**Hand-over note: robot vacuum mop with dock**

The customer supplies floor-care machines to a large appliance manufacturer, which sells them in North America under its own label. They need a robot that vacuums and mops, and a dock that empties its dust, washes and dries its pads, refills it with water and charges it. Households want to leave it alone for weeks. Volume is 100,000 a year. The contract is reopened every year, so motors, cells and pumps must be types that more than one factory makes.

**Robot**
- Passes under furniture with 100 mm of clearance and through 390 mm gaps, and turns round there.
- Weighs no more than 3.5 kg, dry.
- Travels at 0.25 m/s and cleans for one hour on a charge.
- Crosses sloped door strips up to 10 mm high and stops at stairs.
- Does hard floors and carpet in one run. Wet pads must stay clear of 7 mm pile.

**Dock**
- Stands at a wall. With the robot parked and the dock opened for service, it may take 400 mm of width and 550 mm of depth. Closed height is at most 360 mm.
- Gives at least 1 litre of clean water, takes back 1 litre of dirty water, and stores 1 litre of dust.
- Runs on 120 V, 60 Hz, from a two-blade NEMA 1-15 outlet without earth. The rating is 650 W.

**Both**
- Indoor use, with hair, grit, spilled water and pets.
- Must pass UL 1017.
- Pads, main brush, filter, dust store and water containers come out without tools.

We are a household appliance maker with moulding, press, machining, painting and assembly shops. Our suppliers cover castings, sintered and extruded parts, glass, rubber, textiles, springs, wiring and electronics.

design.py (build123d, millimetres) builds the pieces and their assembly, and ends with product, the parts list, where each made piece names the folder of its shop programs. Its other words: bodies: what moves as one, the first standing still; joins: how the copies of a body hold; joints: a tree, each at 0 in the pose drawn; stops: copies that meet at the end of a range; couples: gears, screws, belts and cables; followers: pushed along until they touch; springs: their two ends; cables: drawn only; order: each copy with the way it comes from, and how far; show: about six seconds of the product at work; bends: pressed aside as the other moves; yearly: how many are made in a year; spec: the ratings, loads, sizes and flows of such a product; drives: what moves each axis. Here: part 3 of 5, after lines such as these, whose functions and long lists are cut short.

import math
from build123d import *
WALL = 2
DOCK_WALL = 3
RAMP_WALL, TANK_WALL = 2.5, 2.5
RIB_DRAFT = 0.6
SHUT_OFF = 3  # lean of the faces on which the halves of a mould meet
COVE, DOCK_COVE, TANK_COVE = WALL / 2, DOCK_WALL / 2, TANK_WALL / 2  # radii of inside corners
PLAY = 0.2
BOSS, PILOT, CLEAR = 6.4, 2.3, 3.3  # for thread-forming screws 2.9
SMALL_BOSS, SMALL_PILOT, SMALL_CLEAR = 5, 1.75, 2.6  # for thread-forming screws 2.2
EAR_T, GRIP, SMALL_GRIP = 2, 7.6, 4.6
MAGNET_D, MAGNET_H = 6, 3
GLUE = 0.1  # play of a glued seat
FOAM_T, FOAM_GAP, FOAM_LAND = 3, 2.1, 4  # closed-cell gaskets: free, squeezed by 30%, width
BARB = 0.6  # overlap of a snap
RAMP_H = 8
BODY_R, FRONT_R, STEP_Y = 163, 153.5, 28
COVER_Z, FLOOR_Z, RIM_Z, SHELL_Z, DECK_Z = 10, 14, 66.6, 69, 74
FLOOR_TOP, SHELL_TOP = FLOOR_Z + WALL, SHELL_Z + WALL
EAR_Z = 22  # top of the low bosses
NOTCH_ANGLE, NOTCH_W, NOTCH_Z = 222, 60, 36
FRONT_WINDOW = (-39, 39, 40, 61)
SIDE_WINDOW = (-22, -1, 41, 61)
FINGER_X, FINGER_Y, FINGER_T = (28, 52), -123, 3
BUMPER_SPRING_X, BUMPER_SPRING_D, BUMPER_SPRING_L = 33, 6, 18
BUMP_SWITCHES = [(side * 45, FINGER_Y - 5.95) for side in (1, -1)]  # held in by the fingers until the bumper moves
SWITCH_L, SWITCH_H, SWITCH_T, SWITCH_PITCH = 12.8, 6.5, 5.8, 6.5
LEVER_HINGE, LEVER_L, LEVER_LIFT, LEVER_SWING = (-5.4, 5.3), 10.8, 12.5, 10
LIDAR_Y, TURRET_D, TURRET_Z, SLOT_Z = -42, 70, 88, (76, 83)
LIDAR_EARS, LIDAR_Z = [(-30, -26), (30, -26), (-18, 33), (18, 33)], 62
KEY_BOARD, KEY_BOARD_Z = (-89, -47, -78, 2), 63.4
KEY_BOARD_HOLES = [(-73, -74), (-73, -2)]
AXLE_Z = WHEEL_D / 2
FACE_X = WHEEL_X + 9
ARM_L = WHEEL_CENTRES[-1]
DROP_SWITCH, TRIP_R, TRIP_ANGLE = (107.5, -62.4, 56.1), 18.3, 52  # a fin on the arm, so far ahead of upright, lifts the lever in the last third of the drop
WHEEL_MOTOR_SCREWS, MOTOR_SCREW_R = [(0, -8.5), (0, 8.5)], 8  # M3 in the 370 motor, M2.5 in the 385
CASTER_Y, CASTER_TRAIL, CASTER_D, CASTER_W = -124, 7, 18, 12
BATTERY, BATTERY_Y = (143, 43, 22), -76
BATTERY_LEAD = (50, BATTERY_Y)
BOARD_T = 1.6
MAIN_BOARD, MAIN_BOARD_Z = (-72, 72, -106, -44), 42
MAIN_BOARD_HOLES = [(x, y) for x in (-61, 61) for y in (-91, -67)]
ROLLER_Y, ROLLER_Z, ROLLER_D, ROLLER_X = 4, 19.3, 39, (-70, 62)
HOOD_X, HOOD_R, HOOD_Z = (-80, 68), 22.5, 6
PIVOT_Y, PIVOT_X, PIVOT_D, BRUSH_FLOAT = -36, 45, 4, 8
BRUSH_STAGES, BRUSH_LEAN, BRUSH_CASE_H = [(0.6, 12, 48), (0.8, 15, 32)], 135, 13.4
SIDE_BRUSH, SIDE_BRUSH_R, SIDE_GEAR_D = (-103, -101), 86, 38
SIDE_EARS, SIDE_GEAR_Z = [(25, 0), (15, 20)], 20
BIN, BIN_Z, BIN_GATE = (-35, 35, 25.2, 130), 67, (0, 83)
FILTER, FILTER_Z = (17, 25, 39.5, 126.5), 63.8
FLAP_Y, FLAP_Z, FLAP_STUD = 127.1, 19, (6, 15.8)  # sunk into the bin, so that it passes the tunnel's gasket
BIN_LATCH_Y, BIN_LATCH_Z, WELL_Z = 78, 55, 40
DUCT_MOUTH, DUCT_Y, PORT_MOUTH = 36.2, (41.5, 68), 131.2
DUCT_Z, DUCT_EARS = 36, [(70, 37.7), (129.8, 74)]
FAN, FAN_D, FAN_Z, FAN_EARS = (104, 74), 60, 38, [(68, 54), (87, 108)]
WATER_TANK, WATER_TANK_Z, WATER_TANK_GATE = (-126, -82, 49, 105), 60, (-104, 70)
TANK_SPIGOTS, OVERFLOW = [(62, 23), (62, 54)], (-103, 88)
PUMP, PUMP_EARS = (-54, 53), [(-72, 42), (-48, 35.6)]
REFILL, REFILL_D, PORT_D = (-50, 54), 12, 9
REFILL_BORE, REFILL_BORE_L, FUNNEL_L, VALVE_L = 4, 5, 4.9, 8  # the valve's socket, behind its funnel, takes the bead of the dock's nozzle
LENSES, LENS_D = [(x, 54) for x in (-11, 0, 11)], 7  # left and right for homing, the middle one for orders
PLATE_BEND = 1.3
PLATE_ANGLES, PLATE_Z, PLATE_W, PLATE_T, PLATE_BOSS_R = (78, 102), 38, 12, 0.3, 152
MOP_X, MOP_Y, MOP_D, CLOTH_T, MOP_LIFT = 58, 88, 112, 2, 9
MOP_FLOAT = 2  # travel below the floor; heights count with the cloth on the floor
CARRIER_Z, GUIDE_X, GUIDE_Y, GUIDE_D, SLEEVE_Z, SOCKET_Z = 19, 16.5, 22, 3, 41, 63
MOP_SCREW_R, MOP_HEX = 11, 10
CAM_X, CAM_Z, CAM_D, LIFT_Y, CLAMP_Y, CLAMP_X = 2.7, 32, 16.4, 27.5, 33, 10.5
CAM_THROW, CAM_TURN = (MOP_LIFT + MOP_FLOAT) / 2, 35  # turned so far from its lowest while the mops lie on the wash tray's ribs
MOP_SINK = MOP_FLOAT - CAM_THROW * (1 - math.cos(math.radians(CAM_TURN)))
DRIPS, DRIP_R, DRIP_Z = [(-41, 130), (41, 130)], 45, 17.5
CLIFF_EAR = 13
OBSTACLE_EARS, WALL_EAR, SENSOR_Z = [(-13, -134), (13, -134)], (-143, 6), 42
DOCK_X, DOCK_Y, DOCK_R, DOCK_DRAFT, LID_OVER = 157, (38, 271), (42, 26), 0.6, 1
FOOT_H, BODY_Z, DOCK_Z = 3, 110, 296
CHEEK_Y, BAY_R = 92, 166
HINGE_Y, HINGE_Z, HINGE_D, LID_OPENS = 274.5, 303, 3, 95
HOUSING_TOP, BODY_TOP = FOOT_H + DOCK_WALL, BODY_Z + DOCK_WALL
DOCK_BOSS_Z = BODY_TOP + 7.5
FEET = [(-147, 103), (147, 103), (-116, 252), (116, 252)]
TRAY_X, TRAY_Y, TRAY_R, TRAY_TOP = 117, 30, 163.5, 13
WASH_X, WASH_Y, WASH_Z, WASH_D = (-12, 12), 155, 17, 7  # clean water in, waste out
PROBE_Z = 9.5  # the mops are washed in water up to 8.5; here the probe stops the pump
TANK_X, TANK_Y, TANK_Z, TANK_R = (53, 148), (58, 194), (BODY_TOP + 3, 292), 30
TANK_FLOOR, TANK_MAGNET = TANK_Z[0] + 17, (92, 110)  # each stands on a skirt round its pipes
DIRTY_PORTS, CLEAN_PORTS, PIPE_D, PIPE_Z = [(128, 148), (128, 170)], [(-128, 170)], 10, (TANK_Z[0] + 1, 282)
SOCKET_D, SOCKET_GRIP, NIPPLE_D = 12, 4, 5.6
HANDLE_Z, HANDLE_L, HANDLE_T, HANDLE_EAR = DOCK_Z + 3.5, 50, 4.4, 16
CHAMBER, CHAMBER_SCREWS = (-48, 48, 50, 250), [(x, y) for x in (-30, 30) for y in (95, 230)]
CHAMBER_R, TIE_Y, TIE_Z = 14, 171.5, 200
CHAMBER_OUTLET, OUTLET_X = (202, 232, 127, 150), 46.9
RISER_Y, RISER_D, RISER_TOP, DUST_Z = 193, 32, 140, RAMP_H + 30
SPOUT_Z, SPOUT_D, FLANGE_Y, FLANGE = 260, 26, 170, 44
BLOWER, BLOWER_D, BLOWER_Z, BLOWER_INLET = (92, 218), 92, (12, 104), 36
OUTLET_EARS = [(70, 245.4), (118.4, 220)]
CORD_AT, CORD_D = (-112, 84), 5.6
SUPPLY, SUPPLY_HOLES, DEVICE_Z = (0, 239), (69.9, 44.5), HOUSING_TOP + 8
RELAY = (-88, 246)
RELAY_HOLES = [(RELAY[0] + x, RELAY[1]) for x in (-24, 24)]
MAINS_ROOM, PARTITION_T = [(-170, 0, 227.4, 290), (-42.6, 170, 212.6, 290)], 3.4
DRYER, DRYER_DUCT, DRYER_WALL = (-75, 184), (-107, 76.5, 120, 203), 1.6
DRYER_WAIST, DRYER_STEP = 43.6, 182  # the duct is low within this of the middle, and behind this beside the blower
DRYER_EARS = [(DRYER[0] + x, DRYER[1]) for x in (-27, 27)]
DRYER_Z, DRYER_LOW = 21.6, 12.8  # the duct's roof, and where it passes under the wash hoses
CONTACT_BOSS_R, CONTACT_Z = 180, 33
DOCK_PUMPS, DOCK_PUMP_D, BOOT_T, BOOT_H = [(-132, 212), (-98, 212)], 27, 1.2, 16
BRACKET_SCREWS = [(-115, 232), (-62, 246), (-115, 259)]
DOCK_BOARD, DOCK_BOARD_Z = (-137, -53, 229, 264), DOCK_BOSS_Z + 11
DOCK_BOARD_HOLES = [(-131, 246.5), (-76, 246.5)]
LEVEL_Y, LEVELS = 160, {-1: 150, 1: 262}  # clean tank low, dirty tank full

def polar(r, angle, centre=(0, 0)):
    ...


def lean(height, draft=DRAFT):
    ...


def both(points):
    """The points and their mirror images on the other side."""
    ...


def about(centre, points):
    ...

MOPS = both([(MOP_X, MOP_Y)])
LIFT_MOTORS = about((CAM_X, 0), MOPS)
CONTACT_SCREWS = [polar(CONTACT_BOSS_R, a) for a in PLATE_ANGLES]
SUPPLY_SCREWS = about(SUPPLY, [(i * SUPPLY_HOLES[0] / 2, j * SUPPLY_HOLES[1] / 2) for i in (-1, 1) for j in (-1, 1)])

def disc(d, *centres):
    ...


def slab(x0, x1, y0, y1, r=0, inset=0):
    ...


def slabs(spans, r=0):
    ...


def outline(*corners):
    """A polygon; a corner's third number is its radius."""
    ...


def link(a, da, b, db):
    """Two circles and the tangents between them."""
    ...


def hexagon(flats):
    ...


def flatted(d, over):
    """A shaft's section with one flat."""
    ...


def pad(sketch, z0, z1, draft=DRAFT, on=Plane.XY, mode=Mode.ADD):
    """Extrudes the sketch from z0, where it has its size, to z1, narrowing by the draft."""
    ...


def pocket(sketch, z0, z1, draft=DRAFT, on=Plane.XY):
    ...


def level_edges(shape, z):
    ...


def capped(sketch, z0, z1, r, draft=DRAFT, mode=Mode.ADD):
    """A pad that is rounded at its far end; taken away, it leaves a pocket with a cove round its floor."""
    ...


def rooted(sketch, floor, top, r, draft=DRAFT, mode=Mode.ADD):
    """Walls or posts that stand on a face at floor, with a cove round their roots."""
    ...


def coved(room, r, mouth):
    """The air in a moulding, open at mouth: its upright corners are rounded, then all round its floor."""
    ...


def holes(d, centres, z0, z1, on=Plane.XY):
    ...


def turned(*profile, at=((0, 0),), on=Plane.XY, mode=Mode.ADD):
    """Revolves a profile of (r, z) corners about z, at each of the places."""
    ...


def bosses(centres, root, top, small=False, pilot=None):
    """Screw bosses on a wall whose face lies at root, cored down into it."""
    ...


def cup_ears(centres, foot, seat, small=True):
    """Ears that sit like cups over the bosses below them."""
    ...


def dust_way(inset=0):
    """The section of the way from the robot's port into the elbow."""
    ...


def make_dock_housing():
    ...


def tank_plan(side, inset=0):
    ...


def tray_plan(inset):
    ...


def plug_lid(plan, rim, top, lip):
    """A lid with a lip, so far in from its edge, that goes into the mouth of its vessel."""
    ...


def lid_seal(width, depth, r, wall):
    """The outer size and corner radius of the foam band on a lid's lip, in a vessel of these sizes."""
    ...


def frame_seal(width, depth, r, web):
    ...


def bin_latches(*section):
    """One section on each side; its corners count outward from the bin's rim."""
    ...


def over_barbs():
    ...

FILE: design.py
def make_bin_lid():
    """Latched to the bin, so that its finger wells lift both."""
    with BuildPart() as lid:
        lip, (x0, x1, y0, y1) = WALL + FOAM_GAP, FILTER
        plug_lid(lambda i: slab(*BIN, 6, i), BIN_Z, BIN_Z + WALL, lip)
        pad(slab(x1 + 0.5, x1 + 1.9, BIN[2] + lip + 1, BIN[3] - lip - 1), BIN_Z, BIN_Z - FOAM_T, RIB_DRAFT)
        pad(slabs([(x0 - 1.6, x0 - PLAY, 60, 106), (x1 + 0.5, x1 + 1.9, y0 + 3.7, y1 - 3.7)]), BIN_Z, FILTER_Z - 3, RIB_DRAFT)
        pad(slab(BIN[0] - 2.7, BIN[1] + 2.7, BIN_LATCH_Y - 8, BIN_LATCH_Y + 8, 1), BIN_Z, BIN_Z + WALL)
        wells = [(-18, 4, y, y + 16) for y in (60, 80)]  # for finger and thumb
        rooted(slab(-18, 4, 60, 96, 4, -WALL), BIN_Z, BIN_Z - 9, COVE)
        capped(slabs(wells, 4), BIN_Z + WALL, BIN_Z - 7, COVE, mode=Mode.SUBTRACT)
        catch = BIN_LATCH_Z - 0.1
        add(bin_latches((0.5, BIN_Z + 1), (2.5, BIN_Z + 1), (2.2, catch - 2.6), (1.1, catch - 2.6), (0.7 - BARB, catch - 0.4), (0.7 - BARB, catch)))
        add(over_barbs(), mode=Mode.SUBTRACT)
    return lid.part


def make_bin_flap():
    """Hangs by two studs over the emptying port; the dock's suction lifts it."""
    with BuildPart() as flap:
        pad(slab(-11.5, 11.5, 0, 17.8, 2), 0, 1, 0)
        turned((0, 1), (1.25, 1), (1.25, 3.05), (1.65, 3.05), (0.9, 4.5), (0, 4.5), at=both([FLAP_STUD]))
    return flap.part


def duct_plan(inset):
    i, mouth, (y0, y1) = inset, DUCT_MOUTH + 1 - 3 * inset, DUCT_Y
    return outline((mouth, y0 + i), (100, y0 + i, 8), (126 - i, 62 + i / 2, 12), (126 - i, 96 - i, 14), (82 + i, 96 - i, 10), (82 + i, y1 - i, 5), (mouth, y1 - i))


def duct_way():
    """The air in the fan duct; it runs out through the mouth."""
    return capped(duct_plan(WALL - 0.3), FLOOR_TOP, DUCT_Z - WALL, COVE, SHUT_OFF, Mode.PRIVATE)


def make_fan_duct():
    """From the bin's outlet to the eye of the fan, which stands on it."""
    with BuildPart() as duct:
        pad(duct_plan(0), FLOOR_TOP, DUCT_Z)
        pad(slab(DUCT_MOUTH, DUCT_MOUTH + 2.4, DUCT_Y[0] - 2.5, DUCT_Y[1] + 2.5), FLOOR_TOP, DUCT_Z + 2.5)  # land for the gasket
        cup_ears(DUCT_EARS, FLOOR_TOP, EAR_Z)
        add(duct_way(), mode=Mode.SUBTRACT)
        holes(30, [FAN], DUCT_Z - WALL, DUCT_Z)
        bosses(FAN_EARS[:1], DUCT_Z, SENSOR_Z)
        holes(PILOT, FAN_EARS[:1], DUCT_Z - WALL, DUCT_Z)
    return duct.part


FAN_SEAL = dict(outer=42, inner=30, thickness=3)


def ring_seal(seal):
    with BuildPart() as ring:
        pad(disc(seal["outer"]) - disc(seal["inner"]), 0, seal["thickness"], 0)
    return ring.part


def make_fan_seal():
    return ring_seal(FAN_SEAL)


MUFFLER = (20, 22, 4)


def make_muffler():
    with BuildPart() as foam:
        pad(slab(-MUFFLER[0] / 2, MUFFLER[0] / 2, -MUFFLER[1] / 2, MUFFLER[1] / 2, 1), 0, MUFFLER[2], 0)
    return foam.part


def tank_spouts():
    return pad(disc(1.3, *TANK_SPIGOTS), WATER_TANK[1] + 30, WATER_TANK[1] - 4, 0, Plane.YZ, Mode.PRIVATE)


def make_water_tank():
    with BuildPart() as tank:
        pad(slab(*WATER_TANK, 16), WATER_TANK_Z, FLOOR_TOP)
        pocket(slab(*WATER_TANK, 16, WALL), WATER_TANK_Z, FLOOR_TOP + WALL)
        brim = WATER_TANK_Z - 3  # a pipe vents the tank, and spills what is too much on the right mop
        pad(disc(8.4, OVERFLOW), FLOOR_TOP + 1, brim)
        pocket(disc(5, OVERFLOW), FLOOR_TOP, brim)
        pad(disc(3.3, *TANK_SPIGOTS), WATER_TANK[1] - 1.6, WATER_TANK[1] + 6, on=Plane.YZ)  # the hoses are stretched over them
        add(tank_spouts(), mode=Mode.SUBTRACT)
    return tank.part


def make_water_tank_lid():
    with BuildPart() as lid:
        plug_lid(lambda i: slab(*WATER_TANK, 16, i), WATER_TANK_Z, WATER_TANK_Z + WALL, WALL + PLAY)
    return lid.part


def contact(leg, blade, tilt, hole):
    """A bent strip: a leg along -y with a screw hole, and a blade that stands up from the bend at the origin."""
    with BuildPart() as strip:
        t, r, turn = PLATE_T, PLATE_BEND, 90 - tilt
        centre = (-r - t, r + t)
        arc = lambda radius: [polar(radius, -90 + turn * k / 2, centre) for k in range(3)]
        with BuildSketch(Plane.YZ):
            with BuildLine():
                outer, inner = ThreePointArc(*arc(r + t)), ThreePointArc(*arc(r))
                Polyline(outer @ 1, polar(blade, turn, arc(r + t)[2]), polar(blade, turn, arc(r)[2]), inner @ 1)
                Polyline(outer @ 0, (-leg - CONTACT_TAIL, 0), (-leg - CONTACT_TAIL, t), inner @ 0)
            make_face()
        extrude(amount=PLATE_W / 2, both=True)
        holes(hole, [(0, -leg)], 0, t)
    return strip.part


CONTACT_TAIL = 5
PLATE_FACE = BODY_R + 0.15
CHARGING_PLATE = (PLATE_FACE - PLATE_BOSS_R, 14, 0, SMALL_CLEAR)
DOCK_CONTACT, CONTACT_FREE = (CONTACT_BOSS_R - PLATE_FACE - 1.5, 21, 4.5, CLEAR), 7  # free, the blade leans so much further out: 2.7 at its tip


def make_charging_plate():
    return contact(*CHARGING_PLATE)


def make_dock_contact():
    return contact(*DOCK_CONTACT)


# Robot: mops. The mop's axis is z.


def cam_window():
    """The cam swings to one side; the other side stops it just past each end, which homes its encoder."""
    axis = CAM_Z - CAM_THROW + MOP_FLOAT
    half = CAM_X + CAM_D / 2 + 0.4 + lean(axis - CARRIER_Z, SHUT_OFF)
    return pad(slab(-half, half, GUIDE_Y - 3, GUIDE_Y + 3), CARRIER_Z, axis + CAM_D / 2, SHUT_OFF, mode=Mode.PRIVATE)


def make_mop_carrier():
    with BuildPart() as carrier:
        guides, top, stop = both([(GUIDE_X, GUIDE_Y)]), CARRIER_Z + WALL, EAR_Z + MOP_FLOAT
        webs = link((12, 6), 10, guides[0], 9) + link((-12, 6), 10, guides[1], 9)
        pad(disc(36) + webs, CARRIER_Z, top, 0)
        pad(disc(10, *guides), CARRIER_Z, stop + WALL)
        pad(disc(7, *guides), stop + WALL, SLEEVE_Z, RIB_DRAFT)
        pad(slab(-GUIDE_X, GUIDE_X, GUIDE_Y - 1.7, GUIDE_Y + 1.7), CARRIER_Z, SLEEVE_Z - 0.5, RIB_DRAFT)
        add(cam_window(), mode=Mode.SUBTRACT)
        pocket(disc(BOSS + 0.6, *guides), CARRIER_Z, stop)
        pocket(disc(GUIDE_D + 0.5, *guides), stop, SLEEVE_Z, 0.55)
        holes(7.2, [(0, 0)], CARRIER_Z, top)
        holes(2.7, both([(MOP_SCREW_R, 0)]), CARRIER_Z, top)
    return carrier.part


def make_lift_cam():
    with BuildPart() as cam:
        throw = (0, -CAM_THROW)
        pad(disc(CAM_D, throw), 4, 7.6, 0)
        pad(disc(5.2), 1.2, 4, 0)
        pocket(disc(CAM_D - 3.6, throw) - disc(6.4), 7.6, 5.8, 0)
        pocket(flatted(2.92, 2.46), 1.2, 7.6, 0)
    return cam.part


def make_motor_clamp():
    with BuildPart() as clamp:
        pad(slab(-CLAMP_X - 3.5, CLAMP_X + 3.5, -3.5, 3.5, 3), 0, EAR_T, 0)
        holes(CLEAR, both([(CLAMP_X, 0)]), 0, EAR_T)
    return clamp.part


HUB_Z = (CLOTH_T + 1 + MAGNET_H, CARRIER_Z - 0.5)


def make_mop_hub():
    with BuildPart() as hub:
        pad(hexagon(MOP_HEX), HUB_Z[1], HUB_Z[0], RIB_DRAFT)
        holes(MAGNET_D + GLUE, [(0, 0)], HUB_Z[0], HUB_Z[0] + MAGNET_H)
        pocket(flatted(3.92, 3.46), HUB_Z[1], HUB_Z[0] + MAGNET_H + 1, 0)
    return hub.part


def make_mop_disc():
    with BuildPart() as holder:
        top = CLOTH_T + 1.8
        pad(disc(MOP_D - 4), CLOTH_T, top, 0)
        pad((disc(MOP_D - 4) - disc(MOP_D - 7)) + (disc(2 * DRIP_R - 9) - disc(2 * DRIP_R - 12)), top, top + 0.9, 0)  # gutter for the drip
        pocket(disc(4, *(polar(DRIP_R, a) for a in range(0, 360, 30))), top, CLOTH_T, 0)
        pad(disc(15), top, HUB_Z[0] + 5.5)
        pocket(hexagon(MOP_HEX + 0.2), HUB_Z[0] + 5.5, HUB_Z[0], RIB_DRAFT)
        holes(MAGNET_D + GLUE, [(0, 0)], HUB_Z[0], HUB_Z[0] - MAGNET_H)
    return holder.part


MOP_CLOTH = dict(outer=MOP_D, inner=20, thickness=CLOTH_T)  # bonded to its disc; the two pull off the hub's magnet, and are washed or renewed as one


def make_mop_cloth():
    return ring_seal(MOP_CLOTH)


# Circuit boards


def board(span, screws, d):
    with BuildPart() as laminate:
        pad(slab(*span, 3), 0, BOARD_T, 0)
        holes(d, screws, 0, BOARD_T)
    return laminate.part


def make_main_board():
    return board(MAIN_BOARD, MAIN_BOARD_HOLES, 2.7)


def make_key_board():
    return board(KEY_BOARD, KEY_BOARD_HOLES, 2.7)


def make_dock_board():
    return board(DOCK_BOARD, DOCK_BOARD_HOLES, 3.2)


# Dock: inside


def make_wash_tray():
    """The mops sink into it until they lie on its ribs, with discs and all below its rim."""
    with BuildPart() as tray:
        floor = WALL + 1.6
        capped(tray_plan(0), TRAY_TOP, WALL, COVE + 1.6)
        capped(tray_plan(1.6), TRAY_TOP, floor, COVE, mode=Mode.SUBTRACT)
        scrubbers = [(Pos(*mop) * Rot(0, 0, a) * slab(12, 50, -0.8, 0.8)).face() for mop in MOPS for a in range(30, 390, 60)]
        pad(Sketch(scrubbers), floor - 0.5, RAMP_H - MOP_SINK + 0.2)
        pad(disc(2.2, *(polar(28, a, (0, 162)) for a in range(185, 356, 10))), floor - 0.5, PROBE_Z + 1)  # comb that strains the sump
    return tray.part


TANK_SIZE = (TANK_X[1] - TANK_X[0], TANK_Y[1] - TANK_Y[0])
TANK_CENTRES = both([(sum(TANK_X) / 2, sum(TANK_Y) / 2)])
TANK_SEAL = lid_seal(*TANK_SIZE, TANK_R, TANK_WALL)


def handle_bore(way, d, centre=(0, 0)):
    x, y = centre
    return pad(disc(d, (y, HANDLE_Z)), x + way * 100, x + way * (TANK_SIZE[0] / 2 - TANK_WALL - 1), 0, Plane.YZ, Mode.PRIVATE)


def tank(side, ports):
    centre = x, y = side * sum(TANK_X) / 2, sum(TANK_Y) / 2
    pad(tank_plan(side), TANK_Z[1], TANK_Z[0])
    capped(tank_plan(side, TANK_WALL), TANK_Z[1], TANK_FLOOR + TANK_WALL, TANK_COVE, mode=Mode.SUBTRACT)
    capped(tank_plan(side, lean(TANK_Z[1] - TANK_Z[0]) + WALL), TANK_Z[0], TANK_FLOOR, TANK_COVE, mode=Mode.SUBTRACT)
    rooted(disc(PIPE_D + 3.6, *ports), TANK_FLOOR + TANK_WALL, TANK_FLOOR + 8, COVE)
    pad(disc(4.4, centre), TANK_FLOOR + 0.5, TANK_Z[0], RIB_DRAFT)  # the melt comes in through this stub
    holes(PIPE_D + 0.1, ports, TANK_FLOOR, TANK_FLOOR + 8)  # seats for solvent cement
    w = TANK_SIZE[0] / 2
    pad(slabs([(x + way * w, x + way * (w - TANK_WALL), y - HANDLE_EAR / 2, y + HANDLE_EAR / 2) for way in (1, -1)]), TANK_Z[1], HANDLE_Z + 5, RIB_DRAFT)
    add([handle_bore(way, HINGE_D + PLAY, centre) for way in (1, -1)], mode=Mode.SUBTRACT)


def make_dirty_tank():
    with BuildPart() as vessel:
        tank(1, DIRTY_PORTS)
        pad(disc(MAGNET_D + 3, TANK_MAGNET) - disc(MAGNET_D + GLUE, TANK_MAGNET), TANK_FLOOR, TANK_FLOOR - MAGNET_H, 0)  # its magnet tells the dock that it is in
    return vessel.part


def make_clean_tank():
    with BuildPart() as vessel:
        tank(-1, CLEAN_PORTS)
    return vessel.part


def make_tank_seal():
    return frame_seal(**TANK_SEAL)


def make_tank_handle():
    with BuildPart() as handle:
        inner = TANK_SIZE[0] / 2 + 0.3
        outer, d = inner + HANDLE_T, 2 * (HANDLE_Z - DOCK_Z)
        arm = link((0, HANDLE_Z), d, (d / 2 - HANDLE_L, HANDLE_Z), d)
        for way in (1, -1):
            for end in (d, -d):
                pad(slab(way * inner, way * outer, -60, 10), HANDLE_Z, HANDLE_Z + end)
        pad(arm, -60, 60, 0, Plane.YZ, Mode.INTERSECT)
        pad(slab(1 - HANDLE_L, 11 - HANDLE_L, HANDLE_Z - 2, HANDLE_Z + 2, 1.5), -inner - 1, inner + 1, 0, Plane.YZ)
        add([handle_bore(way, HINGE_D - 0.04) for way in (1, -1)], mode=Mode.SUBTRACT)
    return handle.part


def make_tank_lid():
    """With the foam band it shuts the dirty tank airtight; without, it lies loose on the clean tank and lets air in."""
    with BuildPart() as lid:
        w, d = (size / 2 for size in TANK_SIZE)
        plug_lid(lambda i: slab(-w, w, -d, d, TANK_R, i), 0, TANK_WALL, TANK_WALL + FOAM_GAP)
        pocket(slabs([(way * (w + 1), way * (w - TANK_WALL - 0.4), -HANDLE_EAR / 2 - 0.4, HANDLE_EAR / 2 + 0.4) for way in (1, -1)]), TANK_WALL, 0)
        between = (DIRTY_PORTS[0][1] + DIRTY_PORTS[1][1] - sum(TANK_Y)) / 2
        rooted(slab(6, 38, between - 0.9, between + 0.9, 0.6), 0, -18, COVE)  # baffle that keeps the splash from the air pipe
        rooted(slab(-1.2, 1.2, -35, 35, 1), TANK_WALL, 15, COVE)  # grip
    return lid.part


def make_standpipe():
    with BuildPart() as pipe:
        pad(disc(PIPE_D) - disc(PIPE_D - 2), 0, PIPE_Z[1] - PIPE_Z[0], 0)
    return pipe.part


def make_tank_socket():
    """Pressed into the body's floor. Its funnel leads a pipe of the tank into a short band that holds it with 6 N; the hose connector lies on the shoulder below."""
    with BuildPart() as socket:
        r, neck, band = PIPE_D / 2 - 0.2, SOCKET_D / 2 + 0.2, PIPE_Z[0] - BODY_Z + SOCKET_GRIP
        turned((8, band + 7), (9.2, band + 7), (9.4, DOCK_WALL), (neck, DOCK_WALL), (neck, 0), (neck + 0.5, 0), (neck - 0.8, -4), (3, -4), (3, DOCK_WALL), (r, DOCK_WALL), (r, band))
    return socket.part


def make_bag_lid():
    with BuildPart() as lid:
        plug_lid(lambda i: slab(*CHAMBER, CHAMBER_R, i + 1), DOCK_Z, DOCK_Z + DOCK_WALL, DOCK_WALL + FOAM_GAP - 1)
        ribs = [(-42, 42, y - 1, y + 1) for y in (sum(CHAMBER[2:]) / 2 + k * 50 for k in (-1, 0, 1))]  # they bear the blower's 20 kPa, and are the grip
        pad(slabs(ribs, 0.8), DOCK_Z + DOCK_WALL, DOCK_Z + 12)
    return lid.part


BAG_SEAL = lid_seal(CHAMBER[1] - CHAMBER[0], CHAMBER[3] - CHAMBER[2], CHAMBER_R, DOCK_WALL)
OUTLET_GASKET = dict(width=CHAMBER_OUTLET[1] - CHAMBER_OUTLET[0] + 2 * FOAM_LAND, depth=CHAMBER_OUTLET[3] - CHAMBER_OUTLET[2] + 2 * FOAM_LAND, r=3 + FOAM_LAND, web=FOAM_LAND)


def make_bag_seal():
    return frame_seal(**BAG_SEAL)


def make_outlet_gasket():
    return frame_seal(**OUTLET_GASKET)


ELBOW_MOUTH, SEAL_NECK, SEAL_FLARE, SEAL_STROKE = BAY_R + 4.6, 4.4, 37, 1.5

def elbow_bores():
    """The two cores that meet in the bend."""
    mouth = Pos(0, DUST_Z) * dust_way(-GLUE)
    seat = pad(mouth, 40 - ELBOW_MOUTH, -ELBOW_MOUTH - 3, 0, Plane.XZ, Mode.PRIVATE) + pad(mouth, -ELBOW_MOUTH - 3, -RISER_Y, RIB_DRAFT, Plane.XZ, Mode.PRIVATE)
    return seat, pad(disc(RISER_D - 2.6, (0, RISER_Y)), RISER_TOP + 30, DUST_Z - 9.2, RIB_DRAFT, mode=Mode.PRIVATE)


ELBOW_FOOT = DUST_Z - 11.8


def make_dust_elbow():
    with BuildPart() as elbow:
        r, h = RISER_D / 2, DUST_Z - ELBOW_FOOT
        turned((0, ELBOW_FOOT), (r - 0.6, ELBOW_FOOT + 0.3), (r, BODY_Z - 6), (r, RISER_TOP - 1), (r - 0.5, RISER_TOP), (0, RISER_TOP), at=[(0, RISER_Y)])
        half = [(r - 0.8, 0.3 - h, 4), (r - 0.8, h - 0.3, 4), (0, h - 0.05)]
        pad(Pos(0, DUST_Z) * outline(*half, *((-c[0], -c[1], *c[2:]) for c in half)), -ELBOW_MOUTH, -RISER_Y, 0, Plane.XZ)
        add(elbow_bores(), mode=Mode.SUBTRACT)
    return elbow.part


def riser_bores():
    """The two cores that meet under the riser's roof."""
    foot, top = [(0, RISER_Y)], SPOUT_Z + SPOUT_D / 2 - 1
    shaft = pad(disc(RISER_D + GLUE, *foot), BODY_Z - 20, RISER_TOP, 0, mode=Mode.PRIVATE) + capped(disc(RISER_D - 2, *foot), RISER_TOP, top, COVE, RIB_DRAFT, Mode.PRIVATE)
    return shaft, pad(disc(SPOUT_D - 3, (0, SPOUT_Z)), 30 - FLANGE_Y, -RISER_Y, RIB_DRAFT, Plane.XZ, Mode.PRIVATE)


def make_dust_riser():
    """Cemented over the elbow. It feeds the bag near its top, from the side; the bag's card slides down over its flange."""
    with BuildPart() as riser:
        r, foot, top = RISER_D / 2, DOCK_BOSS_Z + DOCK_WALL, SPOUT_Z + SPOUT_D / 2 + 1
        turned((0, foot), (r + WALL, foot), (r + WALL, RISER_TOP + 1), (r + 1, RISER_TOP + 4), (r - 0.4, top, 2), (0, top + 0.3), at=[(0, RISER_Y)])
        pad(disc(SPOUT_D, (0, SPOUT_Z)), -FLANGE_Y, -RISER_Y, 0, Plane.XZ)
        for side in (1, -1):
            pad(slab(FLANGE_Y, FLANGE_Y + 2.2, SPOUT_Z - FLANGE / 2, SPOUT_Z + FLANGE / 2), 0, side * FLANGE / 2, RIB_DRAFT, Plane.YZ)
        fillet([edge for edge in riser.edges().filter_by(GeomType.ELLIPSE) if abs(edge.center().Y - FLANGE_Y - 2.1) < 0.3], COVE)
        add(riser_bores(), mode=Mode.SUBTRACT)
    return riser.part


def robot_tail():
    """In the port seal's frame: the robot's tail, a stroke further out than it parks."""
    low, high = (BODY_R - lean(RIM_Z - DUST_Z + RAMP_H - z) - SEAL_STROKE for z in (-40, 40))
    return turned((0, -40), (low, -40), (high, 40), (0, 40), on=Plane((0, 0, ELBOW_MOUTH), x_dir=(1, 0, 0), z_dir=(0, 1, 0)), mode=Mode.PRIVATE)


def make_port_seal():
    """Glued into the elbow through the bay's wall. The robot's tail folds its thin, flared lip back by the stroke, with 1 N."""
    with BuildPart() as seal:
        for inset, mode in ((0, Mode.ADD), (1, Mode.SUBTRACT)):
            pad(dust_way(inset), -3, SEAL_NECK, 0, mode=mode)
            pad(dust_way(inset - lean(8, SEAL_FLARE)), SEAL_NECK + 8, SEAL_NECK, SEAL_FLARE, mode=mode)
        add(robot_tail(), mode=Mode.SUBTRACT)
    return seal.part


def dryer_duct_form(inset):
    """High at both ends, low in the middle; it runs on into the bay's wall."""
    plan = slab(*DRYER_DUCT, 4, inset) - disc(2 * (BAY_R + 2)) - disc(BLOWER_D + 4 + 2 * (PARTITION_T + DOCK_COVE + 0.3 + inset), BLOWER)
    low = slab(-DRYER_WAIST - inset, DRYER_WAIST + inset, 100, 220) + slab(0, 100, DRYER_STEP - inset, 220)
    return pad(plan, HOUSING_TOP, DRYER_LOW - inset, SHUT_OFF, mode=Mode.PRIVATE) + pad(plan - low, HOUSING_TOP, DRYER_Z - inset, SHUT_OFF, mode=Mode.PRIVATE)


def dryer_way():
    """The air in the dryer duct, with a cove under its roofs."""
    way = dryer_duct_form(DRYER_WALL).solid()
    high = [edge for edge in level_edges(way, DRYER_Z - DRYER_WALL) if math.hypot(edge.center().X, edge.center().Y) > BAY_R + 4]
    low = max(level_edges(way, DRYER_LOW - DRYER_WALL), key=lambda edge: edge.center().Y)
    return way.fillet(DRYER_WALL / 2, [*high, low])


def bay_wall():
    """What the dryer duct ends on: the back of the bay's wall with the cove at its foot, and room for the cement."""
    back = lambda z: (BAY_R + DOCK_WALL + lean(BODY_Z - z) + GLUE, z)
    toe = (back(HOUSING_TOP)[0] + DOCK_COVE - 0.4, HOUSING_TOP)
    return turned((0, HOUSING_TOP), toe, back(HOUSING_TOP + DOCK_COVE - 0.4), back(DRYER_Z + 1), (0, DRYER_Z + 1), mode=Mode.PRIVATE)


def make_dryer_duct():
    """Leads the warm air to both mops. It is cemented to the housing, which is its floor and its front wall; the dryer and the elbow stand on it."""
    with BuildPart() as duct:
        add(dryer_duct_form(0))
        add([dryer_way(), bay_wall()], mode=Mode.SUBTRACT)
        holes(24, [DRYER], DRYER_Z, DRYER_Z - DRYER_WALL)
        holes(11.2, CONTACT_SCREWS, DRYER_LOW, DRYER_LOW - DRYER_WALL)
        bosses(DRYER_EARS, DRYER_Z, DRYER_Z + 8)
        pad(slabs([(side * 4, side * 10, RISER_Y - 1, RISER_Y + 1) for side in (1, -1)]), DRYER_LOW - 0.5, ELBOW_FOOT + 0.08, RIB_DRAFT)  # the elbow's gate lies between these ribs
    return duct.part


def make_blower_cradle():
    with BuildPart() as cradle:
        low, seat = HOUSING_TOP, BLOWER_Z[0]
        turned((24, low), (33.9, low, 1.5), (34, seat + 10), (29.4, seat + 10), (29.3, seat), (24, seat))
    return cradle.part


BLOWER_SEAL = dict(outer=60, inner=BLOWER_INLET + 2, thickness=8.5)


def make_blower_seal():
    return ring_seal(BLOWER_SEAL)


def outlet_plan(inset, r=0):
    y0, y1 = CHAMBER_OUTLET[0] - 5.5, CHAMBER_OUTLET[1] + 9
    x = OUTLET_X + inset
    return outline((x, y0 + inset, r), (114 - inset, y0 + inset, 16 - inset), (114 - inset, y1 - inset, 16 - inset), (x, y1 - inset, r))


def outlet_mouth():
    return pad(slab(*CHAMBER_OUTLET, 3), 0, OUTLET_X + 5, 0, Plane.YZ, Mode.PRIVATE)


def make_outlet_duct():
    """From the bag's chamber to the blower. The body is its floor, and it is cemented over a kerb there, so that no spill is sucked in."""
    with BuildPart() as duct:
        pad(outlet_plan(0), BODY_TOP, CHAMBER_OUTLET[3] + 2 + WALL)
        cup_ears(OUTLET_EARS, BODY_TOP, DOCK_BOSS_Z, small=False)
        add(coved(pad(outlet_plan(WALL), BODY_TOP, CHAMBER_OUTLET[3] + 2, mode=Mode.PRIVATE).solid(), COVE, BODY_TOP), mode=Mode.SUBTRACT)
        add(outlet_mouth(), mode=Mode.SUBTRACT)
    return duct.part


def make_pump_bracket():
    with BuildPart() as bracket:
        top = DOCK_BOSS_Z + WALL
        pad(outline((-149.8, 194.2, 4), (-80.2, 194.2), (-80.2, 226, 3), (-53, 226), (-53, 265), (-149.8, 265, 22)), DOCK_BOSS_Z, top)
        cup = DOCK_PUMP_D + 2 * BOOT_T - 0.4
        rooted(disc(cup + 3.6, *DOCK_PUMPS), top, top + BOOT_H, COVE, RIB_DRAFT)
        capped(disc(cup, *DOCK_PUMPS), top + BOOT_H, top, COVE, RIB_DRAFT, Mode.SUBTRACT)
        bosses(DOCK_BOARD_HOLES, top, DOCK_BOARD_Z)
        holes(CLEAR, BRACKET_SCREWS, DOCK_BOSS_Z, top)
    return bracket.part


def make_pump_boot():
    """A rubber sleeve that grips a pump and keeps its noise from the bracket."""
    with BuildPart() as boot:
        r = DOCK_PUMP_D / 2
        turned((r - 0.7, 0), (r + BOOT_T - 0.15, 0, 1.2), (r + BOOT_T, BOOT_H), (r + BOOT_T + 1, BOOT_H), (r + BOOT_T + 1, BOOT_H + 1.5), (r - 0.7, BOOT_H + 1.5))
    return boot.part


NOZZLE_TIP, NOZZLE_END, BEAD_Z, SQUEEZE = -7.3, 17, -5.6, 0.2
NOZZLE_SEAT = Plane.XY.offset(6).rotated((0, math.degrees(math.asin(REFILL[0] / BAY_R)), 0))  # the face of the bay's wall


def make_refill_nozzle():
    """A grommet in the bay's slanted wall. Its stem bends into the robot's valve, and the bead seals there at any depth."""
    with BuildPart() as nozzle:
        bead, neck, plug, stem = REFILL_BORE / 2 + SQUEEZE, REFILL_BORE / 2 - 0.1, PORT_D / 2 + SQUEEZE, 3.2
        nose = [(bead - 0.5, NOZZLE_TIP), (bead, BEAD_Z - 0.3, 1), (bead, BEAD_Z + 0.3, 0.5), (neck, BEAD_Z + 1), (neck, BEAD_Z + 3.5)]
        turned((0, NOZZLE_TIP), *nose, (stem, NOZZLE_SEAT.origin.Z), (stem, NOZZLE_END), (0, NOZZLE_END))
        for r, z0, z1 in ((REFILL_D / 2, -1.5, 0), (plug, 0, DOCK_WALL), (plug + BARB, DOCK_WALL, NOZZLE_END)):  # flange, plug, barb
            collar = turned((0, 0), (r, 0), (r, 11.5), (stem, 14), (0, 14), mode=Mode.PRIVATE)
            add(collar & pad(disc(2 * REFILL_D), z0, z1, 0, NOZZLE_SEAT, Mode.PRIVATE))
        turned((0, NOZZLE_TIP), (1, NOZZLE_TIP), (1.2, 9), (1.9, 10), (1.9, NOZZLE_END), (0, NOZZLE_END), mode=Mode.SUBTRACT)
    return nozzle.part




def screw(d, length, head, height, pointed=True):
    with BuildPart() as part:
        tip = [(0.1 * d, -length), (d / 2, 0.8 * d - length)] if pointed else [(d / 2 - 0.3, -length), (d / 2, 0.3 - length)]
        turned((0, -length), *tip, (d / 2, 0), (head / 2, 0), (head / 2, 0.5 * height), (0.33 * head, height), (0, height))
        pocket(slab(-0.27 * head, 0.27 * head, -0.06 * head, 0.06 * head) + slab(-0.06 * head, 0.06 * head, -0.27 * head, 0.27 * head), height, 0.35 * height, 0)
    return part.part


def make_screw():
    return screw(2.9, 9.5, 5.5, 2.4)


def make_long_screw():
    return screw(2.9, 22, 5.5, 2.4)


def make_small_screw():
    return screw(2.2, 6.5, 4.2, 1.8)


def make_motor_screw():
    return screw(2.5, 5, 5, 2.1, pointed=False)


def make_wheel_motor_screw():
    return screw(3, 5, 5.6, 2.4, pointed=False)


def rod(d, length, bore=0, edge=0.2):
    with BuildPart() as part:
        turned((bore / 2, 0), (d / 2 - edge, 0), (d / 2, edge), (d / 2, length - edge), (d / 2 - edge, length), (bore / 2, length))
    return part.part


def make_roller_bush():
    with BuildPart() as bush:
        turned((2.5, 0), (4.3, 0), (4.5, 0.2), (4.5, 7), (6, 7), (6, 8), (2.5, 8))
    return bush.part


TAPPED = 4


def can_motor(d, length, boss, shaft, thread, screws, encoder=False):
    """A brushed motor: its face on z = 0, the can below, two tabs or an encoder board behind."""
    with BuildPart() as motor:
        turned((0, -length), (d / 2, -length, 0.8), (d / 2, 0, 0.8), (boss / 2, 0), (boss / 2, 1.6), (0, 1.6))
        holes(shaft + 0.06, [(0, 0)], 1.6, -8)
        holes(thread, screws, 0, -TAPPED)
        if encoder:
            pad(disc(12), -length, -length - 4, 0)
            pad(disc(d - 2), -length - 4, -length - 5.2, 0)
        else:
            pad(slabs([(x - 0.25, x + 0.25, -1.4, 1.4) for x in (-9, 9)]), -length, -length - 4, 0)
    return motor.part


def make_wheel_motor():
    return can_motor(24.4, 30.8, 6.4, 2, 3, WHEEL_MOTOR_SCREWS, encoder=True)


def make_brush_motor():
    return can_motor(27.7, 37.8, 10, 2.3, 2.5, [(0, -MOTOR_SCREW_R), (0, MOTOR_SCREW_R)])


def shaft(d, z0, z1, over=0, flat_from=0):
    with BuildPart() as part:
        pad(disc(d), z0, z1, 0)
        if over:
            pocket(slab(-d, d, over - d / 2, d), flat_from, z1, 0)
    return part.part


def make_mop_motor():
    with BuildPart() as motor:
        turned((0, -34), (16, -34, 1), (16, -16), (16.5, -16), (16.5, 0), (3.5, 0), (3.5, 1.6), (0, 1.6))
        holes(4.06, [(0, 0)], 1.6, -8)
        holes(2.5, both([(MOP_SCREW_R, 0)]), 0, -TAPPED)
        pad(slabs([(x - 0.25, x + 0.25, -1.4, 1.4) for x in (-11, 11)]), -34, -36, 0)
    return motor.part


def make_lift_motor():
    with BuildPart() as motor:
        pad(slab(-6, 6, -5, 5), 0, -9, 0)
        pad(disc(12) & slab(-6, 6, -5, 5), -9, -24, 0)
        pad(disc(8), -24, -27, 0)
        pad(slab(-6, 6, -5, 5, 1), -27, -28, 0)
        pad(disc(4), 0, 0.8, 0)
        holes(3.06, [(0, 0)], 0.8, -6)
    return motor.part


def eared(centres, z, root, d=7, hole=CLEAR):
    """Fixing ears, each on a tongue that runs to the body."""
    for p in centres:
        pad(link(p, d, root(p), d + 0.2), z, z + EAR_T, 0)
    holes(hole, centres, z, z + EAR_T)


def make_side_brush_motor():
    with BuildPart() as motor:
        r = SIDE_GEAR_D / 2
        turned((0, SIDE_GEAR_Z), (r, SIDE_GEAR_Z, 3), (r, NOTCH_Z - 1.5, 2), (12.2, NOTCH_Z - 1.5), (12.2, 58, 1), (0, 58))
        eared(SIDE_EARS, EAR_Z + 2, lambda p: (p[0] / 2, p[1] / 2))
        holes(7.06, [(0, 0)], SIDE_GEAR_Z, SIDE_GEAR_Z + 8)
    return motor.part


def make_side_brush_shaft():
    with BuildPart() as part:
        pad(disc(7), SIDE_GEAR_Z + 7.9, 18.5, 0)
        pad(slab(-2.4, 2.4, -2.4, 2.4), 18.5, 14.5, 0)
        holes(SMALL_PILOT, [(0, 0)], 14.5, 22)
    return part.part


def make_lidar_base():
    with BuildPart() as base:
        pad(link((0, 0), 54, (0, -46), 28), LIDAR_Z, SHELL_Z - 2.2, 0)
        pad(disc(24.4, (0, -46)), LIDAR_Z, LIDAR_Z - 10, 0)
        eared(LIDAR_EARS, LIDAR_Z, lambda p: (p[0] / 2, p[1] / 2), 6, SMALL_CLEAR)
        holes(25.06, [(0, 0)], LIDAR_Z + 1, SHELL_Z)
    return base.part


def make_lidar_rotor():
    with BuildPart() as rotor:
        turned((0, LIDAR_Z + 1.1), (12.5, LIDAR_Z + 1.1), (12.5, SHELL_Z - 2), (26, SHELL_Z - 2), (26, SLOT_Z[1] + 1, 1.5), (0, SLOT_Z[1] + 1))
        holes(6, [(-9, sum(SLOT_Z) / 2), (9, sum(SLOT_Z) / 2)], 21, 27, Plane.XZ)  # laser and receiver
    return rotor.part


FAN_H, FAN_SNOUT = 26, (-12, 8, 0, 34)


def make_fan_case():
    with BuildPart() as fan:
        pad(disc(FAN_D) + slab(*FAN_SNOUT), FAN_Z, FAN_Z + FAN_H, 0)
        eared([(x - FAN[0], y - FAN[1]) for x, y in FAN_EARS], SENSOR_Z, lambda p: (p[0] * 0.6, p[1] * 0.6))
        pocket(disc(FAN_D - 3) + slab(*FAN_SNOUT[:3], 40, 0, 1.5), FAN_Z + 1.5, FAN_Z + FAN_H - 8, 0)
        holes(28, [(0, 0)], FAN_Z, FAN_Z + 1.5)
        holes(3.06, [(0, 0)], FAN_Z + FAN_H - 8, FAN_Z + FAN_H - 1)
    return fan.part


def impeller(d, z0, z1, shaft_d, shaft_to, blades):
    """A back plate at z1 with blades that reach to z0."""
    with BuildPart() as wheel:
        way = math.copysign(1, z1 - z0)
        pad(disc(d), z1, z1 - way, 0)
        pad(Sketch([(Rot(0, 0, 360 * k / blades) * Pos(0.24 * d, 0) * Rot(0, 0, 50) * slab(0, 0.3 * d, -0.5, 0.5)).face() for k in range(blades)]), z1 - way, z0, 0)
        pad(disc(shaft_d), z1, shaft_to, 0)
    return wheel.part


def make_fan_impeller():
    return impeller(48, FAN_Z + 3, FAN_Z + FAN_H - 8.2, 3, FAN_Z + FAN_H - 1.2, 9)


def make_blower_case():
    with BuildPart() as blower:
        low, top = BLOWER_Z
        r = BLOWER_D / 2
        turned((0, low), (30, low), (30, top - 30), (r, top - 30, 2), (r, top, 5), (BLOWER_INLET / 2, top), (BLOWER_INLET / 2, top - 1), (r - 1, top - 1, 4), (r - 1, top - 22), (4.03, top - 22), (4.03, top - 50), (0, top - 50))
        holes(9, [polar(38, a) for a in range(0, 360, 30)], top - 30, top - 22)
    return blower.part


def make_blower_impeller():
    return impeller(80, BLOWER_Z[1] - 6, BLOWER_Z[1] - 21.8, 8, BLOWER_Z[1] - 49.8, 9)


def block(span, z0, z1, r=1):
    with BuildPart() as part:
        pad(slab(*span, r), z0, z1, 0)
    return part.part


def make_battery():
    with BuildPart() as pack:
        length, width, height = BATTERY
        pad(slab(-width / 2, width / 2, 0, height, 8), -length / 2, length / 2, 0, Plane.YZ)
        pad(slab(BATTERY_LEAD[0] - 3, BATTERY_LEAD[0] + 3, -7.5, 7.5), height, height + 6, 0)  # socket: it comes down with the pack
    return pack.part


def make_filter():
    with BuildPart() as panel:
        x0, x1, y0, y1 = FILTER
        low, top = FLOOR_TOP + WALL, FILTER_Z
        pad(slab(*FILTER) - slab(x0, x1, y0 + 3, y1 - 3), low, top, 0)
        pad(slab(*FILTER), low, low + 3, 0)
        pad(slab(*FILTER), top, top - 3, 0)
        chamfer(panel.faces().sort_by(Axis.Z)[0].edges().filter_by(Axis.X), 0.6)
        folds = [(x0 + 1 + 5.5 * (k % 2), y0 + 2 + k * (y1 - y0 - 4) / 20) for k in range(21)]
        pad(outline(*folds, *((x + 0.6, y) for x, y in folds[::-1])), low + 3, top - 3, 0)
    return panel.part


def make_switch_case():
    with BuildPart() as case:
        pad(slab(-SWITCH_L / 2, SWITCH_L / 2, -1.5, SWITCH_H - 1.5), 0, SWITCH_T, 0)
        holes(2, both([(SWITCH_PITCH / 2, 0)]), 0, SWITCH_T)
        pad(slabs([(x - 0.25, x + 0.25, -5, -1.5) for x in (-5.08, 0, 5.08)]), SWITCH_T / 2 - 0.6, SWITCH_T / 2 + 0.6, 0)
        holes(1.3, [LEVER_HINGE], SWITCH_T / 2 - 1.7, SWITCH_T / 2 + 1.7)
    return case.part


def make_switch_lever():
    """Its hinge is the origin."""
    with BuildPart() as lever:
        pad(disc(1.2) + slab(0, LEVER_L, -0.15, 0.15), SWITCH_T / 2 - 1.6, SWITCH_T / 2 + 1.6, 0)
    return lever.part


def make_cliff_sensor():
    with BuildPart() as sensor:
        pad(slab(-9, 9, -3.6, 3.6, 1), FLOOR_TOP, FLOOR_TOP + 10, 0)
        pad(slab(-7, 7, -2.5, 2.5, 1), FLOOR_TOP, FLOOR_Z + 0.2, 0)
        eared([(CLIFF_EAR, 0)], EAR_Z, lambda p: (5, 0), 5.4, SMALL_CLEAR)
    return sensor.part


def make_obstacle_sensor():
    with BuildPart() as sensor:
        pad(slab(-35, 35, -146, -138, 2), SENSOR_Z, FRONT_WINDOW[3] - 1, 0)
        eared(OBSTACLE_EARS, SENSOR_Z, lambda p: (p[0], -141), 5.4, SMALL_CLEAR)
        pad(disc(9, (0, 51)) + disc(6, (-27, 51), (27, 51)), 146, 149, 0, Plane.XZ)  # camera and two line lasers
    return sensor.part


def make_wall_sensor():
    with BuildPart() as sensor:
        pad(slab(-149, -140, SIDE_WINDOW[0] + 1, SIDE_WINDOW[1] - 1, 1), SENSOR_Z, SIDE_WINDOW[3] - 3, 0)
        eared([WALL_EAR], SENSOR_Z, lambda p: (p[0] - 1, -6), 6)
        pad(disc(5, (-16, 50), (-7, 50)), -149, -151, 0, Plane.YZ)
    return sensor.part


def plug_in(d, length, collar):
    """A round part that goes into a hole from behind, up to its collar; z runs out through the hole."""
    with BuildPart() as part:
        r = (d - GLUE) / 2
        turned((0, -collar), (d / 2 + 1, -collar), (d / 2 + 1, 0), (r, 0), (r, length - 0.4), (r - 0.4, length), (0, length))
    return part.part


def make_refill_valve():
    """Its funnel takes the dock's nozzle from 3 off centre."""
    with BuildPart() as valve:
        mouth = 4.2
        add(plug_in(REFILL_D, mouth, VALVE_L))
        pad(disc(2.6), -VALVE_L, -VALVE_L - 5, 0)
        holes(1.5, [(0, 0)], -VALVE_L - 5, 0)
        throat, floor = mouth - FUNNEL_L, mouth - FUNNEL_L - REFILL_BORE_L
        turned((0, floor), (REFILL_BORE / 2, floor), (REFILL_BORE / 2, throat), (REFILL_D / 2 - 0.7, mouth), (0, mouth), mode=Mode.SUBTRACT)
    return valve.part


def make_infrared_module():
    """Three lenses, each at the foot of its own tube; z runs out through the wall."""
    with BuildPart() as module:
        lenses = [(x, 0) for x, _ in LENSES]
        pad(slab(-16, 16, -5, 5, 1), 0, -4, 0)
        pad(disc(LENS_D - GLUE, *lenses), 0, 2.4, 0)
        holes(4, lenses, 2.4, -2)
    return module.part


def make_barb():
    with BuildPart() as barb:
        turned((0.7, -6), (1.1, -6), (1.4, -3), (1.15, -3), (1.15, -1), (3, -1), (3, 0), (2.02, 0), (2.02, 2.2), (2.35, 2.2), (1.8, 3.2), (0.7, 3.2))
    return barb.part


def make_hose_connector(pin=False):
    """Its flange lies on z = 0, the shoulder in a tank socket; the pin opens the clean tank's valve."""
    with BuildPart() as connector:
        turned((1.8, -16), (2.2, -16), (NIPPLE_D / 2, -14), (NIPPLE_D / 2, -7), (3.15, -7), (3.15, 0), (4.6, 0), (4.6, 1.5), (1.8, 1.5))
        if pin:
            pad(slab(-2.2, 2.2, -0.5, 0.5), 0, 10, 0)
    return connector.part


def make_hose_clamp():
    """A spring band with two ears."""
    with BuildPart() as clamp:
        pad(disc(NIPPLE_D + 1.8) + slabs([(x - 0.3, x + 0.3, 3, 5.4) for x in (-1.4, 1.4)]) - disc(NIPPLE_D - 0.04), 0, 4, 0)
    return clamp.part


WASH_WALL = BAY_R + 0.7 - WASH_Y


def wash_stem(*end):
    """It snaps into the bay's wall, and is turned up by hand to take the tray out."""
    r, wall = WASH_D / 2, WASH_WALL
    turned((0, -r), (r, -r, 2), (r, wall - 1.5), (r + 1, wall - 1.5), (r + 1, wall), (r + 0.02, wall), (r + 0.02, wall + 4), (r + 0.4, wall + 4), *((d, wall + z) for d, z in end), on=Plane.ZX)


def make_wash_elbow():
    """It dips to 1 above the tray's floor."""
    with BuildPart() as elbow:
        low = WALL + 2.6 - WASH_Z
        wash_stem((NIPPLE_D / 2, 6), (NIPPLE_D / 2, 11), (2.2, 13), (0, 13))
        pad(disc(6.4), 0, low, 0)
        holes(4.4, [(0, 0)], 2, low)
        holes(3.6, [(0, 0)], 0, WASH_WALL + 13, Plane.ZX)
    return elbow.part


def make_tray_probe():
    with BuildPart() as probe:
        wash_stem((2, 6), (0, 6))
        pad(disc(1.2, (-1.8, 0), (1.8, 0)), 0, PROBE_Z - WASH_Z, 0)  # electrodes
    return probe.part


def make_foot():
    with BuildPart() as foot:
        turned((0, 0), (5, 0), (4.2, -FOOT_H), (0, -FOOT_H))
    return foot.part


def make_speaker():
    with BuildPart() as speaker:
        turned((12, 0), (14, 0), (14, 0.6), (11, 3.2), (6.75, 3.2), (6.75, 5), (0, 5), (0, 1.2), (11.5, 0.6))
    return speaker.part


def make_drip_pump():
    with BuildPart() as pump:
        pad(slab(-13, 13, -13, 13, 4), FLOOR_TOP, FLOOR_TOP + 15, 0)
        pad(disc(20), FLOOR_TOP + 15, FLOOR_TOP + 32, 0)
        pad(disc(2.6, (9.5, 9.5), (9.5, -9.5)), FLOOR_TOP + 15, FLOOR_TOP + 20, 0)  # two outlets
        pad(disc(2.6, (TANK_SPIGOTS[0][0] - PUMP[1], TANK_SPIGOTS[0][1])), -13, -17, 0, Plane.YZ)  # inlet
        eared([(x - PUMP[0], y - PUMP[1]) for x, y in PUMP_EARS], EAR_Z, lambda p: (p[0] * 0.5, p[1] * 0.5), 5.4, SMALL_CLEAR)
    return pump.part


PUMP_PORTS = [(0, -7), (7, 3), (-7, 3)]


def make_dock_pump():
    with BuildPart() as pump:
        turned((0, 0), (DOCK_PUMP_D / 2, 0, 1), (DOCK_PUMP_D / 2, 56, 2), (0, 56))
        pad(disc(NIPPLE_D, *PUMP_PORTS), 56, 62, 0)
        holes(3.6, PUMP_PORTS, 56, 62)
    return pump.part


def make_tank_valve():
    with BuildPart() as valve:
        turned((2.5, PIPE_Z[0]), (PIPE_D / 2, PIPE_Z[0], 0.6), (PIPE_D / 2, TANK_FLOOR + 8), (7, TANK_FLOOR + 8), (7, TANK_FLOOR + 14, 2), (2.5, TANK_FLOOR + 14))
    return valve.part


def make_dust_bag():
    """Its card slides over the riser's flange."""
    with BuildPart() as bag:
        span, low, top = (CHAMBER[0] + 11, CHAMBER[1] - 11, CHAMBER[2] + 10, FLANGE_Y - 2), DOCK_BOSS_Z + 6, SPOUT_Z + FLANGE / 2
        half = FLANGE / 2 + PLAY
        pad(slab(*span, 10), low, top + 2, 0)
        card = slab(-half - 2, half + 2, FLANGE_Y - 2.5, FLANGE_Y + 4.2)
        pad(card - slab(-half, half, FLANGE_Y, FLANGE_Y + 2.3) - slab(3 - half, half - 3, FLANGE_Y, 200), top - FLANGE, top, 0)
        pad(card, top, top + 2, 0)
        pad(slab(-12, 12, FLANGE_Y - 2, FLANGE_Y), top + 2, top + 11, 0)
        pocket(slab(*span, 10, 0.6), low + 0.6, top + 1.4, 0)
        holes(SPOUT_D - 2, [(0, SPOUT_Z)], -FLANGE_Y, 4 - FLANGE_Y, Plane.XZ)
    return bag.part


def make_power_supply():
    with BuildPart() as supply:
        pad(slab(-38.1, 38.1, -25.4, 25.4), 0, BOARD_T, 0)
        holes(3.2, [(x - SUPPLY[0], y - SUPPLY[1]) for x, y in SUPPLY_SCREWS], 0, BOARD_T)
        pad(slab(-8, 14, -12, 12, 2), BOARD_T, 25, 0)
        pad(disc(16, (-19, -8)) + disc(10, (22, -10), (22, 4)), BOARD_T, 21, 0)
        pad(slabs([(-36, -30, -6, 6), (30, 36, -6, 6)]), BOARD_T, 12, 0)
    return supply.part


def make_relay_module():
    with BuildPart() as module:
        pad(slab(-28, 28, -18, 18, 2), 0, BOARD_T, 0)
        holes(3.2, [(x - RELAY[0], y - RELAY[1]) for x, y in RELAY_HOLES], 0, BOARD_T)
        pad(slab(-17, -1, -10, 10), BOARD_T, 17, 0)
        pad(slab(6, 12, -10, 10), BOARD_T, 9, 0)  # fuse
        pad(slabs([(-18, 18, -17.5, -11), (-12, 12, 11, 17)]), BOARD_T, 11, 0)
    return module.part


def make_dryer():
    """It draws air in at its side and blows down; its top is closed against drips."""
    with BuildPart() as dryer:
        x, y = DRYER
        pad(slab(x - 22, x + 22, y - 18, y + 19, 4), DRYER_Z, DRYER_Z + 38, 0)
        holes(23, [DRYER], DRYER_Z, DRYER_Z + 34)
        holes(20, [(y, DRYER_Z + 24)], x - 22, x, Plane.YZ)
        eared(DRYER_EARS, DRYER_Z + 8, lambda p: (p[0] + (x - p[0]) / 4, p[1] + (y - p[1]) / 4))
    return dryer.part


def make_cord_bush():
    with BuildPart() as bush:
        pad(slab(-6.5, 6.5, -5.7, 5.7, 4), 0, 5.6, 0)
        pad(disc(10) & slab(-6, 6, -4.5, 4.5), 0, -8.4, 0)
        pad(slab(-3, 3, -5.1, 5.1), -DOCK_WALL - 0.2, -6, 14)  # barbs
        holes(CORD_D, [(0, 0)], -8.4, 5.6)
    return bush.part


def make_mains_plug():
    """NEMA 1-15P."""
    with BuildPart() as plug:
        pad(slab(-13, 13, -9, 9, 4), 0, 10, 0)
        pad(slab(-13, 13, -9, 9, 4), 10, 22, 14)
        for k in range(3):
            pad(disc(12 - 1.5 * k), 23 + 3.5 * k, 25.4 + 3.5 * k, 0)
        pad(disc(7.5), 22, 34, 0)
        pad(slabs([(x - 0.76, x + 0.76, -w / 2, w / 2) for x, w in ((-6.35, 7.9), (6.35, 6.35))]), 0, -16.7, 0)
    return plug.part


# Places

HERE, OVER = Location(), Rot(0, 180, 0)
ROBOT = Pos(0, 0, RAMP_H)
SIDES = (1, -1)  # left, right
ARMS = [ROBOT * Plane((side * FACE_X, -ARM_L, AXLE_Z), x_dir=(0, 1, 0), z_dir=(side, 0, 0)).location for side in SIDES]
BRUSH_CASE = ROBOT * Plane.YZ.location * Pos(ROLLER_Y, ROLLER_Z, HOOD_X[1])
ROLLER = ROBOT * Plane.YZ.location * Pos(ROLLER_Y, ROLLER_Z) * Rot(0, 0, BRUSH_LEAN + 180)
MESHED = Rot(0, 0, BRUSH_LEAN + 180)
CASTER = ROBOT * Pos(0, CASTER_Y)
CASTER_AXLE = CASTER * Pos(0, CASTER_TRAIL, CASTER_D / 2) * Plane.YZ.location
CARRIERS = [ROBOT * Pos(*mop, -MOP_SINK) for mop in MOPS]
LIFTS = [ROBOT * Pos(x, y + LIFT_Y, CAM_Z) * Plane.XZ.location for x, y in LIFT_MOTORS]
CAMS = [lift * Rot(0, 0, -CAM_TURN) for lift in LIFTS]
LIDAR = ROBOT * Pos(0, LIDAR_Y)
BUMP_PLACES = [ROBOT * Pos(*BUMP_SWITCHES[0], FLOOR_TOP), ROBOT * Pos(*BUMP_SWITCHES[1], FLOOR_TOP + SWITCH_T) * OVER]
DROP_PLACES = [ROBOT * Plane((side * DROP_SWITCH[0] - SWITCH_T / 2, *DROP_SWITCH[1:]), x_dir=(0, -1, 0), z_dir=(1, 0, 0)).location for side in SIDES]
FORWARD, BACKWARD = Plane.XZ.location, Rot(-90, 0, 0)  # z toward -y, z toward +y
SADDLE_Z = ROLLER_Z + PIVOT_D / 2 + 0.3
MAGNET_Z = DECK_Z - WALL - MAGNET_H
BUMPER_SPRING_Y, BUMPER_SPRING_Z = FINGER_Y + FINGER_T, FLOOR_TOP + BUMPER_SPRING_D / 2

VALVE_Y, RECEIVER_Y, NOZZLE_Y, BEACON_Y, LED_Y = 150.2, 159.9, 153.1, 169.9, 46.6
LEFTWARD = Plane((0, 0, 0), x_dir=(0, -1, 0), z_dir=(-1, 0, 0)).location  # z toward -x
PORTS = DIRTY_PORTS + CLEAN_PORTS
PUMP_NIPPLES = about(DOCK_PUMPS[0], PUMP_PORTS) + about(DOCK_PUMPS[1], PUMP_PORTS[:1])
OUTLET_Y, OUTLET_Z = sum(CHAMBER_OUTLET[:2]) / 2, sum(CHAMBER_OUTLET[2:]) / 2


def down(frame, centres, z):
    """Places for what is driven in from above."""
    return [frame * Pos(x, y, z) for x, y in centres]


def up(frame, centres, z):
    """Places for what is driven in from below."""
    return [place * OVER for place in down(frame, centres, z)]


def level_sensor_place(side):
    z = LEVELS[side]
    return Pos(side * (DOCK_X - DOCK_WALL - lean(DOCK_Z - z, DOCK_DRAFT)), LEVEL_Y, z) * Rot(0, side * (DOCK_DRAFT - 90), 0)


if __name__ == "__main__":
    screw29, screw22, screw25, long_screw = make_screw(), make_small_screw(), make_motor_screw(), make_long_screw()
    gear_pin, magnet, bush = rod(2, 16), shaft(MAGNET_D, 0, MAGNET_H), rod(9, 5, 5)
    switch_case, switch_lever, eye = make_switch_case(), make_switch_lever(), make_infrared_module()
    assembly = Compound(children=[
        HERE * make_dock_housing(),  # Dock housing-1
        *[Pos(x, y, FOOT_H) * make_foot() for x, y in FEET],  # Foot
        Pos(*BLOWER) * make_blower_cradle(),  # Blower cradle-1
        Pos(*BLOWER) * make_blower_case(),  # Blower-1
        Pos(*BLOWER) * make_blower_impeller(),  # Blower impeller-1
        Pos(*BLOWER, BLOWER_Z[1]) * make_blower_seal(),  # Blower seal-1
        HERE * make_dust_elbow(),  # Dust elbow-1
        Pos(0, ELBOW_MOUTH, DUST_Z) * FORWARD * make_port_seal(),  # Port seal-1
        Pos(*SUPPLY, DEVICE_Z) * make_power_supply(),  # Power supply-1
        Pos(*RELAY, DEVICE_Z) * make_relay_module(),  # Relay module-1
        *[place * screw29 for place in down(HERE, SUPPLY_SCREWS + RELAY_HOLES, DEVICE_Z + BOARD_T)],  # Supply screw
        HERE * make_dryer_duct(),  # Dryer duct-1
        HERE * make_dryer(),  # Dryer-1
        *[place * screw29 for place in down(HERE, DRYER_EARS, DRYER_Z + 8 + EAR_T)],  # Dryer screw
        *[Pos(*polar(CONTACT_BOSS_R - DOCK_CONTACT[0], a), CONTACT_Z) * Rot(0, 0, a + 90) * make_dock_contact() for a in PLATE_ANGLES],  # Dock contact
        *[place * screw29 for place in down(HERE, CONTACT_SCREWS, CONTACT_Z + PLATE_T)],  # Contact screw
        Pos(REFILL[0], NOZZLE_Y, RAMP_H + REFILL[1]) * BACKWARD * make_refill_nozzle(),  # Refill nozzle-1
        Pos(0, BEACON_Y, RAMP_H + LENSES[1][1]) * FORWARD * eye,  # Beacon-1
        Pos(CORD_AT[0], DOCK_Y[1] - lean(DOCK_Z - CORD_AT[1] - 5.7, DOCK_DRAFT), CORD_AT[1]) * BACKWARD * make_cord_bush(),  # Cord bush-1
